A small eyewear label needs metal sunglasses in the squared "navigator" style, for adults who wear them all day in summer and often take them off. They must sit light, stay put on a sweating face, and fold behind the lenses, one temple over the other. The label wants a spare look in dark grey, with little metal in view from the front.

An optician fits each pair cold, with pliers, to the wearer's nose and ears. The optician must also be able to change a lens with ordinary hand tools. Replacement lenses come from the trade's edging machines, so the frame must take their curve and bevel.

The frames meet sweat, sunscreen, salt air and a hot car. Skin contact must not release nickel.

This is a premium product: careful handwork is affordable, large tooling is not. The maker is a small metal-frame workshop. Its wire bender takes only plain round or flat sections, and it joins small pieces by hand in jigs.

| Need | Target or limit |
|---|---|
| Volume | 3,000 pairs a year |
| Front, overall | at most 155 mm wide, 50 mm high |
| Each lens, boxed | at least 45 x 35 mm |
| Mass | at most 25 g |
| Outward pull at each temple end when putting on | 1 N, no permanent set |
| Spread of each temple end at that pull | at least 20 mm |
| Grip per side, head 125 to 140 mm wide behind the ears | 0.2 to 1 N |
| Top of ear behind the lens front | 90 to 105 mm, set by the optician |
| Nose width at the top of its support | 10 to 13 mm, set by the optician |
| Replacement lenses | base 6 curve, 120 degree bevel |
| Optics | ISO 12312-1, category 3, power within 0.12 dioptre |
| Opening and folding | 10,000 cycles, holding at any angle |
| Nickel release | within the EU limit, tested to EN 16128 |

## Design

**What 1 N at the temple ends does**

The hard case is putting the glasses on. Each temple end is pulled outward with 1 N, and the pull acts about 135 mm behind the brow. That moment passes through the hinge, the side of the front and the rim, and it meets the other side's moment between the lenses. In wear the load is smaller, and the nose carries at most the weight of the frame.

So the temples must be soft springs, and everything in front of them must stay below yield.

**Choosing the metal by mass and skin**

The lenses are about 53 x 41 mm and 1.8 mm thick. In polycarbonate the pair weighs 8.4 g, and in glass nearly 18 g. The metal comes to nearly 12 g in titanium. In steel it would be 12 x 7.9/4.5 = 21 g, which takes the pair to 29 g. Titanium and polycarbonate stay within the 25 g limit, and titanium brings no nickel.

**Main choices**

| Choice | Taken | Set aside, and why |
|---|---|---|
| Lens holding | Full rim, split and closed by one screw | Bonding: an optician cannot change the lens |
| Link between rims | One 2 mm bar at the brow | A second bridge adds visible metal and two joints; a single 1.5 mm bar would see 139/0.331 = 420 MPa and yield |
| Temple spring | The wire itself | A sprung hinge adds bulk and parts, and the wire already gives the spread |
| Nose support | Pads on bendable arms | Pads fixed to the rim cannot be fitted to the nose |

**The bar that carries everything**

With one bar, its two welds take all the bending between the sides. The pull acts 135 mm behind the bar and 35 mm below it, a moment of 139 N·mm. On a 2 mm round section (0.785 mm³) this gives 178 MPa, against 275 MPa for grade 2 titanium. The bar's ends are hollowed to lie on the rims' upper inner corners.

**Temples: soft, but not yielding**

The wire is 1.5 mm. From the end of the hinge eye's tail to the middle of the paddle's blade is 114 mm, so 1 N gives 114/0.331 = 345 MPa. Grade 2 would take a set. Thickened to 1.7 mm it would survive, but it would spread only about 12 mm. Beta titanium yields at 770 MPa or more. Taking its modulus as 80 GPa, the wire alone spreads about 25 mm, and the front adds several millimetres.

The paddles stand about 103 mm apart. A head 125 to 140 mm wide spreads each by 11 to 18 mm, which on the wire alone gives roughly 0.4 to 0.7 N of grip.

The ear bend starts 98 mm behind the lens front. There is 11 mm of straight wire before it and 19 mm after it, so the optician can move the bend across the whole range.

A paddle's blade holds about 290 mm³ of metal, or over 160 mm of this wire, too much to gather at the wire's end. The paddle is therefore a separate piece, butt-welded on.

**Rim, lens and the single screw**

The rim is 1.3 mm across the face and 2.6 mm deep, so most of its metal lies out of sight. A 120 degree groove 0.5 mm deep leaves a 0.8 mm wall. The bender takes no grooved wire, so flat wire is bent first and the groove is milled afterwards.

Two small blocks flank the split. The screw draws them together until they meet, while the wire's ends still stand 0.05 mm apart. The lens, edged 0.03 mm full, then sets the tension. The end piece is joined only above the split, which leaves the lower end free to open.

The lens has concentric faces of 88 and 86.2 mm radius. In polycarbonate this gives -0.09 dioptre.

**A hinge meant to keep its friction**

The temple's eye turns in a fork. The screw head seats on the fork's top ear, not on the eye, so nothing that turns rubs on the head. The top ear is a 0.5 mm leaf that the eye springs open by 0.01 mm. Bending over the 2 mm from the slot's floor to the eye's edge, it presses with 105,000 x 2.8 x 0.5³ x 0.01/(4 x 2³) = 11 N, and the screw adds the rest.

Opening stops when the temple's end butts on the end piece, 2.1 to 2.7 mm outside the pin.

**Pieces and how they are made**

At 3,000 pairs, wire, strip and bar work beats large tooling. Only the paddle, nose pad, hinge eye and lens blank earn dies.

| Piece | Material | Process, and what it asks |
|---|---|---|
| Rims | Titanium grade 2 | Flat wire bent, groove milled; one section, tangent arcs, corners of about 8 mm or more |
| Top bar | Titanium grade 2 | Wire, ends coped; one cutter radius |
| End pieces | Titanium grade 2 | Round-edged 1.3 x 3 mm strip, bent; inside radius above the thickness |
| Closing blocks, forks, pad boxes | Titanium grade 2 | Milled on a bar's end; threads tapped after welding |
| Hinge eyes | Titanium grade 2 | Blanked from 1 mm strip, hole drilled |
| Temples | Beta titanium | Wire flattened and bent; the flat keeps the wire's section area |
| Paddles, nose pads | Titanium grade 2 | Coined; rounded edges, and a lug finished by milling |
| Pad arms | Titanium grade 2 | 0.9 mm wire, bent to a template |
| Lenses | Polycarbonate | Tinted blank moulded, hard-coated, edged; one blank serves both sides |

The bought parts are slotted stainless screws, two of each per pair: M1.4 x 3.5 for the rims, M1.4 x 3 for the hinges and M1.2 x 3 for the pads.

**Order of assembly**

1. Weld the closing blocks to the rims, and the rims to the top bar.
2. Weld the forks to the end pieces and the boxes to the pad arms, then weld both to the rims.
3. Weld the eyes and paddles to the temples.
4. Tumble, tap, buff and ion plate. All heat is finished before any plastic goes in.
5. Fit the lenses and rim screws, then the pads, then the greased temples.
6. Set the hinge friction and true the frame.

**Check against the brief**

| Target | Verdict |
|---|---|
| Volume | Not shown yet: the processes need only a few small dies and one lens mould, not costed, but 20 welded joints a pair make 60,000 a year, and the workshop's hours for them must be worked out |
| Front | Met: 137 x 43 mm, of at most 155 x 50 |
| Lens | Met: 53 x 41 mm, of at least 45 x 35 |
| Mass | Met: 20 g, of at most 25 |
| 1 N, no set | To be tested. By sums it holds for temple (345 of 770 MPa), paddle weld (71 of 275), bar (178 of 275) and, narrowly, end piece (about 230 of 275, inside its bend); the bar's welds, the rim (twisted, and thinned by its groove) and the hinge with its welds are still open, and must be worked out before release |
| Spread | About 25 mm from the wire alone; to be tested |
| Grip | About 0.4 to 0.7 N from the wire alone; to be tested, on sweating skin too |
| Ear position | Met: 98 mm as made, 90 to 105 mm covered by re-bending |
| Nose width | About 11 mm as made; range to be tested with pliers |
| Replacement lenses | Met: base 6, 120 degree groove, one screw |
| Optics | Power met as drawn, at -0.09 dioptre within 0.12; filter to be tested |
| 10,000 cycles | To be tested; 0.01 mm of wear uses up the leaf's own 11 N, and the screw must then be retightened |
| Nickel | Titanium carries none; the stainless screws are to be tested |
| Sweat, sunscreen, salt air, hot car | Titanium resists sweat and salt; the screws in salt and the lens's uncoated edge in sunscreen are to be tested. Across its width the lens outgrows the rim by about 0.03 mm per 10 K, so its squeeze in a hot car is still to be calculated |

**Weak spots accepted**

- The margin at the front is thin. The end piece starts to set at about 1.2 N, and a 2 N pull would bend the bar too. An optician can true it, but a heavier front would show.
- The paddle's weld is weaker than the wire, so the ear bend must be adjusted by holding the wire.
- The second temple folds 80 degrees against 84.5 for the first, because it lands on it.
- The pads are hard and flat. They clean easily but spread pressure less kindly than soft ones.
- Milling the groove is slower than buying grooved wire.

design.py (build123d, millimetres) builds the pieces and their assembly, and ends with product, the parts list, where each made piece names the folder of its shop programs. Its other words: bodies: what moves as one, the first standing still; joins: how the copies of a body hold; joints: a tree, each at 0 in the pose drawn; stops: copies that meet at the end of a range; order: each copy with the way it comes from, and how far; show: about six seconds of the product at work; yearly: how many are made in a year; spec: the ratings, loads, sizes and flows of such a product.

FILE: design.py
"""Navigator sunglasses with a titanium full-rim frame. Right is the side at +x."""
from functools import cache
from math import acos, atan2, degrees, hypot, radians, sin, sqrt, tan

from build123d import *


# Lenses, base 6
LENS_R, LENS_T = 88, 1.8  # front radius and thickness
MID_R = LENS_R - LENS_T / 2  # the sphere on which bevel and groove lie
BEVEL, BEVEL_LAND = 120, 0.2  # the trade's standard lens bevel; its blunt tip clears the groove's root
LAND_AT = BEVEL_LAND / 2 / sin(radians(BEVEL / 2))  # along a flank
LENS_OVER = 0.03  # the bevel is full by this much, so that the rim is taut once its blocks meet
LENS_AT = (34.9, 0, 21.2)
WRAP, TILT = 5, 6

# Rims
RIM_FACE, RIM_EDGE = 1.3, 0.2
RIM_DEPTH = 2.6
RIM_WALL = 0.8  # behind a V groove 0.5 deep, which is milled in the formed rim instead of rolled into the wire
SPLIT_Y = 7.3  # the rim opens at the end piece's lower edge, which leaves the lower block free
SPLIT_GAP = 0.05  # between the wire's ends, so that the closing blocks meet first
# The rim's outer edge, laid flat about the lens centre: (x, y, corner radius), anticlockwise from the split
RIM_CORNERS = [(26.9, 18.7, 8), (14.9, 21.4, 50), (-28.7, 21.9, 8), (-27.7, 7.2, 60), (-26.2, -2.3, 23),
               (-11.9, -21.3, 18.5), (10.7, -21.7, 60), (25.4, -19.8, 11.5), (28.4, -1.7, 70)]

# Top bar
BAR_D, BAR_L, BAR_AT = 2, 27, (0, 1.2, 41.7)
COPE_AT = 0.28  # the middle of the bar's seat, as a share of the rim's corner

# Spectacle screws, with their free holes and tap holes
M14 = dict(d=1.4, pitch=0.3, length=3, head=2, high=0.8, free=1.45, core=1.1)
M14_LONG = M14 | dict(length=3.5)
M12 = dict(d=1.2, pitch=0.25, length=3, head=1.8, high=0.7, core=0.95)

# Closing blocks
BLOCK_REACH, LOWER_H = 1.4, 1  # from the rim to the screw; height
UPPER_H = 2.5

# End pieces
END_H, END_T, END_EDGE = 3, 1.3, 0.6
END_FRONT, END_R = 6.2, 2.2
END_SIDE = 4.5

# Hinges
BARREL_D, FORK_L, FORK_CORNER = 2.8, 4.4, 0.4
EYE_D, EYE_T, EYE_TAIL, TAIL_END, EYE_COVE, EYE_CORNER = 2.4, 1, 9, 1.3, 1.2, 0.5
SPRING_EAR, SPRING_L = 0.5, 3.2  # the top ear is a leaf: its thickness, and its length from the slot's floor to the screw
FORK_SLOT = EYE_T - 0.01  # the eye springs the top ear open, so that it still presses after some wear
FORK_H = M14["length"]  # the screw's head seats on the top ear, and its tip ends flush with the tapped ear
FORK_TOP = FORK_SLOT - EYE_T / 2 + SPRING_EAR
FOLD, SECOND_FOLD = 84.5, 80  # the first temple folds onto the far rim, the second onto the first

# Temples
TEMPLE_L, TEMPLE_D = 140, 1.5
FLAT_L, FLAT_T, FLAT_H = 4.5, 0.4 * TEMPLE_D, 1.96 * TEMPLE_D  # pressed flat at the hinge
ROUND_FROM = FLAT_L + 1.2 * TEMPLE_D
BOW_FROM, BOW, BOW_R, BOW_LEAN = 25, 3.5, 800, 22  # the bow round the head, and its lean downward
EAR_FROM, EAR, EAR_R, EAR_LEAN = 11, 36.5, 20, 25  # the bend behind the ear, and its lean toward the head

# Paddle tips: coined solid, apart from the wire, and butt-welded to its end
NOSE_L, NOSE_D, NECK_D = 0.5, 1.9, 2.2
NECK_L, NECK_W, NECK_T = 8, 3.6, 2.4
BLADE_L, BLADE_W, BLADE_T, BLADE_R, BLADE_EDGE = 15.5, 7.5, 2.8, 2.6, 1.1
PADDLE_ROLL = 20

# Nose pads, their boxes and arms
PAD_L, PAD_W, PAD_T, PAD_EDGE = 15, 7, 2, 0.9
PAD_AT, PAD_SLANT, PAD_SPLAY = (11.8, 8, 20.8), 39, 18  # at the middle of the lug's hole
LUG_UP, LUG_H, LUG_D, LUG_HOLE, DIE_DRAFT = 1, 1.5, 2.4, 1.4, 5
LUG_T, LUG_TOP = 0.8, 1.1  # milled, so that the lug is free in its box
BOX_W, BOX_MOUTH, BOX_BACK, BOX_R = 3, 1.25, 2.1, 1.4
BOX_H, BOX_SLOT, SLOT_PLAY = 3, 1, 0.3  # the play lies between the lug and the slot's floor
ROCK = 10  # each way, until the pad's back meets the box
ARM_D, ARM_UP = 0.9, 3.4
ARM_Y, ARM_OUT, ARM_SPAN, ARM_R = -0.5, 2.4, 3.8, 1.4  # its foot on the rim, and its gooseneck

UP = (Align.CENTER, Align.CENTER, Align.MIN)
DOWN = (Align.CENTER, Align.CENTER, Align.MAX)
ALONG_X = (0, 90, 0)
SPHERE_CENTRE = Vector(0, 0, -MID_R)


def across(v):
    return Vector(-v.X, v.Y, v.Z)


def on_sphere(p):
    """Wraps a flat point onto the lens's sphere, so that tangent arcs stay tangent arcs."""
    k = 1 / (1 + (p.length / (2 * MID_R)) ** 2)
    return Vector(k * p.X, k * p.Y, 2 * MID_R * (k - 1))


@cache
def rim_path(gap=0):
    """The arcs of the rim's outer edge: closed, or from above the split round to below it."""
    points, radii = [Vector(x, y) for x, y, _ in RIM_CORNERS], [r for *_, r in RIM_CORNERS]
    side = (points[0] - points[-1]).normalized()
    split = points[-1] + side * ((SPLIT_Y - points[-1].Y) / side.Y)
    with BuildLine() as flat:
        FilletPolyline([split, *points, split - side * gap] if gap else points, radius=radii, close=not gap)
    return [Edge.make_three_point_arc(*(on_sphere(e @ t) for t in (0, 0.5, 1))) for e in flat.wire().order_edges()]


def rim_station(arc, t=0):
    """Across the rim wire: x outward, y toward the wearer, z along the wire."""
    return Plane(arc @ t, x_dir=(arc % t).cross(arc @ t - SPHERE_CENTRE), z_dir=arc % t)


def lens_sphere(radius):
    return Solid.make_sphere(radius, Plane(SPHERE_CENTRE, x_dir=(0, 0, -1), z_dir=(1, 0, 0)))


def flank(side, along, over=0):
    """Across the rim wire: a point so far from the groove's root on its front (-1) or rear (1) flank."""
    return Vector(over - RIM_WALL, 0) + Vector(-along, 0).rotate(Axis.Z, -side * BEVEL / 2)


def wire_path(*moves):
    """A bender's path from the origin along y, first bending toward -x; each move is (feed, turn, bend, radius)."""
    edges, at = [], Plane((0, 0, 0), x_dir=(-1, 0, 0), z_dir=(0, 1, 0)).location
    for feed, turn, bend, radius in moves:
        edges.append(at * Edge.make_line((0, 0, 0), (0, 0, feed)))
        at *= Pos(Z=feed) * Rot(Z=turn)
        if bend:
            steps = [at * Pos(X=radius) * Rot(Y=bend * t) * Pos(X=-radius) for t in (0, 0.5, 1)]
            edges.append(Edge.make_three_point_arc(*(s.position for s in steps)))
            at = steps[-1]
    return edges


# Where the right side's pieces lie
LENS_PLACE = Pos(LENS_AT) * Rot(X=TILT) * Rot(Z=WRAP) * Rot(X=90)
SPLIT = Plane(LENS_PLACE * rim_station(rim_path(SPLIT_GAP)[0]).location)
CORNER = rim_path(SPLIT_GAP)[5]  # the upper inner corner, on which the top bar lies
SEAT = Plane(LENS_PLACE * rim_station(CORNER, COPE_AT).location)
BAR_PLACE = Pos(BAR_AT) * Rot(X=degrees(atan2(SEAT.y_dir.Z, SEAT.y_dir.Y)))
COPE = Plane(BAR_PLACE.inverse() * SEAT.location * Pos(X=-CORNER.radius) * Rot(X=-90))  # z is the axis of the bar's hollow end
END_SWEEP = degrees(atan2(SPLIT.x_dir.Y, SPLIT.x_dir.X))
END_PLACE = Pos(SPLIT.from_local_coords((-RIM_FACE, -(RIM_DEPTH + END_T) / 2, END_H / 2))) * Rot(Z=END_SWEEP - 90)
END_PATH = wire_path((END_FRONT, 0, 90 - END_SWEEP, END_R), (END_SIDE, 0, 0, 0))
BUTT = (END_PLACE * END_PATH[-1]) @ 1
HINGE = BUTT - Vector((END_T + BARREL_D) / 2, 0, 0)
EYE_REACH = BARREL_D / 2 + END_T - FLAT_T
TEMPLE_AT = BUTT + Vector((END_T - TEMPLE_D) / 2, 0, 0)
DROP_L = TEMPLE_L - BOW_FROM - radians(BOW) * BOW_R - EAR_FROM - radians(EAR) * EAR_R - NECK_L - BLADE_L
TEMPLE_PATH = wire_path((BOW_FROM, -BOW_LEAN, BOW, BOW_R), (EAR_FROM, BOW_LEAN + EAR_LEAN - 90, EAR, EAR_R), (DROP_L, 0, 0, 0))
TIP, TIP_WAY = TEMPLE_PATH[-1] @ 1, TEMPLE_PATH[-1] % 1
PADDLE_PLACE = Plane(TEMPLE_AT + TIP, x_dir=TIP_WAY, z_dir=TIP_WAY.cross(Vector(0, 0, 1))).location * Rot(X=PADDLE_ROLL)
# Pad box: x away from the nose, y down the pad, z along the screw toward its head
BOX = Plane(Pos(PAD_AT) * Rot(Y=-PAD_SLANT) * Rot(Z=-PAD_SPLAY) * Rot(X=-90))
PAD_PLACE = BOX.location * Rot(Y=90)


@cache
def arm_path():
    """From the back of the rim, over a gooseneck, down onto the pad box; the origin is the box's."""
    arc = next(a for a in rim_path() if (a @ 0).Y > ARM_Y > (a @ 1).Y)
    seat = Plane(LENS_PLACE * rim_station(arc, ((arc @ 0).Y - ARM_Y) / (arc @ 0 - arc @ 1).Y).location)
    root, knee = (seat.from_local_coords((-RIM_FACE / 2, RIM_DEPTH / 2 + out, 0)) for out in (0, ARM_OUT))
    crest, foot = (BOX.from_local_coords((0, -BOX_W / 2 - up, (BOX_H + BOX_SLOT) / 4)) for up in (ARM_UP, 0))
    with BuildLine() as neck:
        FilletPolyline([p - BOX.origin for p in (root, knee, crest - Vector(0, ARM_SPAN, 0), crest, foot)], radius=ARM_R)
    return neck.wire().order_edges()


def make_rim_right():
    path = rim_path(SPLIT_GAP)
    with BuildPart() as rim:
        with BuildSketch(rim_station(path[0])) as section:
            Rectangle(RIM_FACE, RIM_DEPTH, align=(Align.MAX, Align.CENTER))
            fillet(section.vertices(), RIM_EDGE)
            Polygon(flank(1, 0), flank(1, RIM_DEPTH), flank(-1, RIM_DEPTH), align=None, mode=Mode.SUBTRACT)
        sweep(path=Wire(path), is_frenet=True)
    return rim.part


def make_rim_left():
    return mirror(make_rim_right(), Plane.YZ)


@cache
def make_lens_right():
    path = rim_path()
    edge = [flank(side, along, LENS_OVER) for side, along in ((-1, LENS_T), (-1, LAND_AT), (1, LAND_AT), (1, LENS_T))]
    with BuildPart() as lens:
        add(lens_sphere(LENS_R))
        add(lens_sphere(LENS_R - LENS_T), mode=Mode.SUBTRACT)
        with BuildSketch(rim_station(path[0])):
            Polygon(*edge, (LENS_T, 0), align=None)
        sweep(path=Wire(path), is_frenet=True, mode=Mode.SUBTRACT)
    return lens.solids().sort_by(SortBy.VOLUME)[0]


def make_lens_left():
    return mirror(make_lens_right(), Plane.YZ)


def make_top_bar():
    with BuildPart() as bar:
        Cylinder(BAR_D / 2, BAR_L, rotation=ALONG_X)
        with Locations(COPE, left(COPE.location)):
            Cylinder(CORNER.radius, 4 * BAR_D, mode=Mode.SUBTRACT)
    return bar.part


def block_outline():
    with BuildSketch() as outline:
        Circle(RIM_DEPTH / 2)
        Rectangle(BLOCK_REACH, RIM_DEPTH, align=(Align.MAX, Align.CENTER))
    return outline.sketch


def make_upper_block():
    with BuildPart() as block:
        extrude(block_outline(), UPPER_H)
        Hole(M14["d"] / 2)  # tapped M1.4 x 0.3
    return block.part


def make_lower_block():
    with BuildPart() as block:
        extrude(block_outline(), LOWER_H)
        Hole(M14["free"] / 2)
    return block.part


def make_end_piece():
    with BuildPart() as end:
        with BuildSketch(Plane.XZ):
            RectangleRounded(END_T, END_H, END_EDGE)
        sweep(path=Wire(END_PATH))
    return end.part


def fork_outline():
    r = BARREL_D / 2
    with BuildSketch() as outline:
        with BuildLine():
            FilletPolyline((-r, 0), (-r, -FORK_L), (r, -FORK_L), (r, 0), radius=FORK_CORNER)
            ThreePointArc((r, 0), (0, r), (-r, 0))
        make_face()
    return outline.sketch


def make_hinge_fork():
    """The origin is the middle of the temple's eye. The screw draws the top ear onto the eye, and touches nothing that turns."""
    with BuildPart() as fork:
        extrude(Pos(Z=FORK_TOP) * fork_outline(), -FORK_H)
        with Locations((0, 0, -EYE_T / 2)):
            Box(2 * BARREL_D, 2 * SPRING_L, FORK_SLOT, align=UP, mode=Mode.SUBTRACT)
        Cylinder(M14["d"] / 2, FORK_H, align=DOWN, mode=Mode.SUBTRACT)  # tapped M1.4 x 0.3
        Cylinder(M14["free"] / 2, FORK_H, align=UP, mode=Mode.SUBTRACT)  # bears the screw's upper end
    return fork.part


def eye_outline():
    """The tail backs the temple's flat, and runs on along the round wire."""
    r, wire = EYE_D / 2, EYE_REACH + FLAT_T - TEMPLE_D
    heel = (wire - TAIL_END, EYE_TAIL)
    touch = Vector(r, 0).rotate(Axis.Z, degrees(atan2(heel[1], heel[0]) + acos(r / hypot(*heel))))
    cove_end = (EYE_REACH, sqrt(EYE_COVE ** 2 - (r + EYE_COVE - EYE_REACH) ** 2))
    with BuildSketch() as outline:
        with BuildLine():
            RadiusArc((r, 0), cove_end, EYE_COVE)  # clears the end piece
            Polyline(cove_end, (EYE_REACH, FLAT_L), (wire, ROUND_FROM), (wire, EYE_TAIL), heel, touch)
            ThreePointArc(touch, (0, -r), (r, 0))
        make_face()
        fillet(outline.vertices().filter_by(lambda v: v.Y > touch.Y), EYE_CORNER)
    return outline.sketch


def make_hinge_eye():
    with BuildPart() as eye:
        extrude(eye_outline(), EYE_T / 2, both=True)
        Hole(M14["free"] / 2)
    return eye.part


@cache
def make_temple_right():
    with BuildPart() as temple:
        with BuildSketch(Plane.XZ.offset(-ROUND_FROM)) as wire:
            Circle(TEMPLE_D / 2)
        sweep(path=Wire([Edge.make_line((0, ROUND_FROM, 0), TEMPLE_PATH[0] @ 1), *TEMPLE_PATH[1:]]))
        with BuildSketch(Plane.XZ.offset(-FLAT_L)) as flat:  # its end butts on the end piece as the open stop
            with Locations(((TEMPLE_D - FLAT_T) / 2, 0)):
                RectangleRounded(FLAT_T, FLAT_H, FLAT_T / 4)
        extrude(amount=FLAT_L)
        loft([flat.sketch.face(), wire.sketch.face()])
    return temple.part


def make_temple_left():
    return mirror(make_temple_right(), Plane.YZ)


def make_paddle():
    with BuildPart() as paddle:
        with BuildSketch():
            with Locations((NECK_L + BLADE_L / 2, 0)):
                RectangleRounded(BLADE_L, BLADE_W, BLADE_R)
        extrude(amount=BLADE_T / 2, both=True)
        fillet(paddle.edges().filter_by(Plane.XY), BLADE_EDGE)
        with BuildSketch(Plane.YZ.offset(NOSE_L)):
            Circle(NECK_D / 2)
        with BuildSketch(Plane.YZ.offset(NECK_L + 2 * BLADE_EDGE)):
            Ellipse(NECK_W / 2, NECK_T / 2)
        loft()
        Cone(NOSE_D / 2, NECK_D / 2, NOSE_L, rotation=ALONG_X, align=UP)
    return paddle.part


def make_pad_arm_right():
    path = arm_path()
    with BuildPart() as arm:
        with BuildSketch(Plane(path[0] @ 0, z_dir=path[0] % 0)):
            Circle(ARM_D / 2)
        sweep(path=Wire(path))
    return arm.part


def make_pad_arm_left():
    return mirror(make_pad_arm_right(), Plane.YZ)


def box_outline():
    with BuildSketch() as outline:
        with Locations(((BOX_BACK - BOX_MOUTH) / 2, 0)):
            Rectangle(BOX_MOUTH + BOX_BACK, BOX_W)
        fillet(outline.vertices().group_by(Axis.X)[-1], BOX_R)
    return outline.sketch


def make_pad_box():
    with BuildPart() as box:
        extrude(box_outline(), BOX_H / 2, both=True)
        Box(2 * (LUG_TOP + SLOT_PLAY), 2 * BOX_W, BOX_SLOT, mode=Mode.SUBTRACT)
        Hole(M12["d"] / 2)  # both cheeks tapped M1.2 x 0.25, so that the screw locks without pinching the lug
    return box.part


def lug_outline():
    touch = Vector(LUG_D / 2, 0).rotate(Axis.Z, DIE_DRAFT)
    foot = Vector(touch.X + (touch.Y + LUG_H) * tan(radians(DIE_DRAFT)), -LUG_H)
    with BuildSketch() as outline:
        with BuildLine():
            Polyline(touch, foot, across(foot), across(touch))
            ThreePointArc(across(touch), (0, LUG_D / 2), touch)
        make_face()
    return outline.sketch


def make_nose_pad():
    """The origin is the middle of the lug's hole; the face that lies on the nose looks down."""
    with BuildPart() as pad:
        with BuildSketch(Plane.XY.offset(-LUG_H)):
            with Locations((0, LUG_UP)):
                Ellipse(PAD_W / 2, PAD_L / 2)
        extrude(amount=-PAD_T)
        fillet(pad.edges().filter_by(Plane.XY), PAD_EDGE)
        extrude(Plane.YZ * lug_outline(), LUG_T / 2, both=True)
        split(bisect_by=Plane.XY.offset(LUG_TOP), keep=Keep.BOTTOM)
        Cylinder(LUG_HOLE / 2, LUG_T, rotation=ALONG_X, mode=Mode.SUBTRACT)
    return pad.part


def make_screw(size):
    with BuildPart() as screw:
        Cylinder(size["head"] / 2, size["high"], align=UP)
        fillet(screw.edges().group_by(Axis.Z)[-1], size["high"] * 0.35)
        with Locations((0, 0, size["high"])):
            Box(2 * size["head"], size["d"] / 4, size["high"], mode=Mode.SUBTRACT)
        Cylinder(size["d"] / 2, size["length"], align=DOWN)
        chamfer(screw.edges().group_by(Axis.Z)[0], size["pitch"] * 0.6)
    return screw.part


def left(place, even="x"):
    """The left side's place for a piece that is even about, or mirrored along, its own x, y or z."""
    p = Plane(place)
    x, z = across(p.x_dir), across(p.z_dir)
    return Plane(across(p.origin), x_dir=-x if even == "x" else x, z_dir=-z if even == "z" else z).location


def pair(place, piece, even="x"):
    return [place * piece, left(place, even) * piece]


if __name__ == "__main__":
    upper_seat = SPLIT.location * Pos(X=BLOCK_REACH)
    lower_seat = upper_seat * Pos(Z=-LOWER_H)  # the blocks are screwed face to face
    assembly = Compound(children=[
        BAR_PLACE * make_top_bar(),  # Top bar-1
        LENS_PLACE * make_rim_right(),  # Rim right-1
        left(LENS_PLACE) * make_rim_left(),  # Rim left-1
        LENS_PLACE * make_lens_right(),  # Lens right-1
        left(LENS_PLACE) * make_lens_left(),  # Lens left-1
        *pair(upper_seat, make_upper_block(), "y"),  # Upper block
        *pair(lower_seat, make_lower_block(), "y"),  # Lower block
        *pair(lower_seat * Rot(X=180), make_screw(M14_LONG)),  # Rim screw
        *pair(END_PLACE, make_end_piece(), "z"),  # End piece
        *pair(Pos(HINGE), make_hinge_fork()),  # Hinge fork
        *pair(Pos(HINGE), make_hinge_eye(), "z"),  # Hinge eye
        *pair(Pos(HINGE) * Pos(Z=FORK_TOP), make_screw(M14)),  # Hinge screw
        Pos(TEMPLE_AT) * make_temple_right(),  # Temple right-1
        left(Pos(TEMPLE_AT)) * make_temple_left(),  # Temple left-1
        *pair(PADDLE_PLACE, make_paddle(), "z"),  # Paddle
        Pos(PAD_AT) * make_pad_arm_right(),  # Pad arm right-1
        left(Pos(PAD_AT)) * make_pad_arm_left(),  # Pad arm left-1
        *pair(BOX.location, make_pad_box(), "y"),  # Pad box
        *pair(PAD_PLACE, make_nose_pad()),  # Nose pad
        *pair(BOX.location * Pos(Z=BOX_H / 2), make_screw(M12)),  # Pad screw
    ])


def made(name, material="titanium grade 2", finish="#6b6864 titanium", **more):
    return {"folder": name.lower().replace(" ", "_"), "material": material, "finish": finish, **more}


def bought_screw(size):
    return {"bought": f"spectacle screw M{size['d']} x {size['length']}, head {size['head']}, slotted, stainless",
            "material": "stainless steel 304", "finish": "stainless steel",
            "threads": [{"male": True, "d": size["d"], "pitch": size["pitch"], "from": [0, 0, 0], "to": [0, 0, -size["length"]]}]}


def put(copy, way, travel=10):
    return {"put": [copy], "from": way, "travel": travel}


bodies, joins, joints, stops, welding, fitting = {"front": ["Top bar-1"]}, [], [], [], [], []
for n, side, other, hand, flip in ((1, "right", "left", 1, Vector), (2, "left", "right", -1, across)):
    rim, lens, temple, arm = (f"{name} {side}-1" for name in ("Rim", "Lens", "Temple", "Pad arm"))
    upper, lower, end, fork, eye, paddle, box, pad = (f"{name}-{n}" for name in (
        "Upper block", "Lower block", "End piece", "Hinge fork", "Hinge eye", "Paddle", "Pad box", "Nose pad"))
    bodies |= {f"{side} temple": [temple, eye, paddle], f"{side} pad": [pad]}
    # Laser welds under argon. None crosses the rim's split; the fork is welded at its root and along its tapped ear, not its top ear
    joins += [[a, b, "weld"] for a, b in (("Top bar-1", rim), (upper, rim), (lower, rim), (end, rim), (end, upper),
                                          (fork, end), (arm, rim), (box, arm), (eye, temple), (paddle, temple))]
    joins += [[rim, lens, "clamp"]]  # the rim screw draws the split rim round the lens until the blocks meet
    # The hinge screw draws the fork's ears onto the eye, and so sets the friction; the faces are hard-plated and greased
    # The pad screw seats on its box; the pad dangles between its stops until the nose lays it flat
    joints += [{"name": f"{side} hinge", "type": "hinge", "on": "front", "moves": f"{side} temple", "at": flip(HINGE),
                "axis": [0, 0, hand], "range": [0, FOLD], "holds_by": [fork, eye], "lifted": True},
               {"name": f"{side} rock", "type": "hinge", "on": "front", "moves": f"{side} pad", "at": flip(BOX.origin),
                "axis": flip(BOX.z_dir) * hand, "range": [-ROCK, ROCK], "holds_by": "load"}]
    stops += [{"joint": f"{side} hinge", "at": 0, "between": [temple, end]},
              {"joint": f"{side} hinge", "at": FOLD, "between": [paddle, f"Rim {other}-1"]},
              *({"joint": f"{side} rock", "at": at, "between": [pad, box]} for at in (-ROCK, ROCK))]
    welding += [{"group": f"{side} rim", "steps": [{"put": [rim]}, put(upper, flip(SPLIT.x_dir)), put(lower, flip(SPLIT.x_dir))]},
                put(f"@{side} rim", [hand, 0, -1], 20),
                {"group": f"{side} end", "steps": [{"put": [end]}, put(fork, [-hand, 0, 0])]},
                put(f"@{side} end", [hand, 0, 0], 15),
                {"group": f"{side} arm", "steps": [{"put": [arm]}, put(box, flip(BOX.y_dir))]},
                put(f"@{side} arm", [0, 1, 0], 15),
                {"group": f"{side} side", "steps": [{"put": [temple]}, put(eye, [-hand, 0, 0]), put(paddle, flip(TIP_WAY))]}]
    fitting += [put(lens, [0, -1, 0], 20), put(f"Rim screw-{n}", flip(-SPLIT.z_dir), 5),
                put(pad, flip(-BOX.x_dir), 4), put(f"Pad screw-{n}", flip(BOX.z_dir), 5),
                put(f"@{side} side", [0, 1, 0]), put(f"Hinge screw-{n}", [0, 0, 1], 5)]

product = {
    "name": "Navigator sunglasses",
    "yearly": 3000,
    "pieces": {
        **{name: made(name, flexible=True) for name in ("Rim right", "Rim left")},  # they spring open for the lenses
        **{name: made(name, "PC", "#2f6096 clear plastic") for name in ("Lens right", "Lens left")},
        **{name: made(name, "beta titanium") for name in ("Temple right", "Temple left")},  # Ti-15-3, yield 770 MPa or more
        **{name: made(name) for name in ("Top bar", "Upper block", "Lower block", "End piece", "Hinge fork", "Hinge eye",
                                         "Paddle", "Pad arm right", "Pad arm left", "Pad box", "Nose pad")},
        "Rim screw": bought_screw(M14_LONG), "Hinge screw": bought_screw(M14), "Pad screw": bought_screw(M12)},
    "bodies": bodies, "joins": joins, "joints": joints, "stops": stops,
    "order": [{"put": ["Top bar-1"]}, *welding, *fitting],
    "show": [{"move": {"right hinge": FOLD}, "seconds": 1.4}, {"move": {"left hinge": SECOND_FOLD}, "seconds": 1.4},
             {"move": {"left hinge": 0}, "seconds": 1.2}, {"move": {"right hinge": 0}, "seconds": 1.2},
             {"move": {"right rock": ROCK - 1, "left rock": ROCK - 1}, "seconds": 0.5}, {"move": {"right rock": 0, "left rock": 0}, "seconds": 0.5}],
    "spec": {"size": [138, None, 43], "grams": 20,
             "loads": [{"on": f"Paddle-{n}", "newtons": 1, "way": [hand, 0, 0]} for n, hand in ((1, 1), (2, -1))]},
}
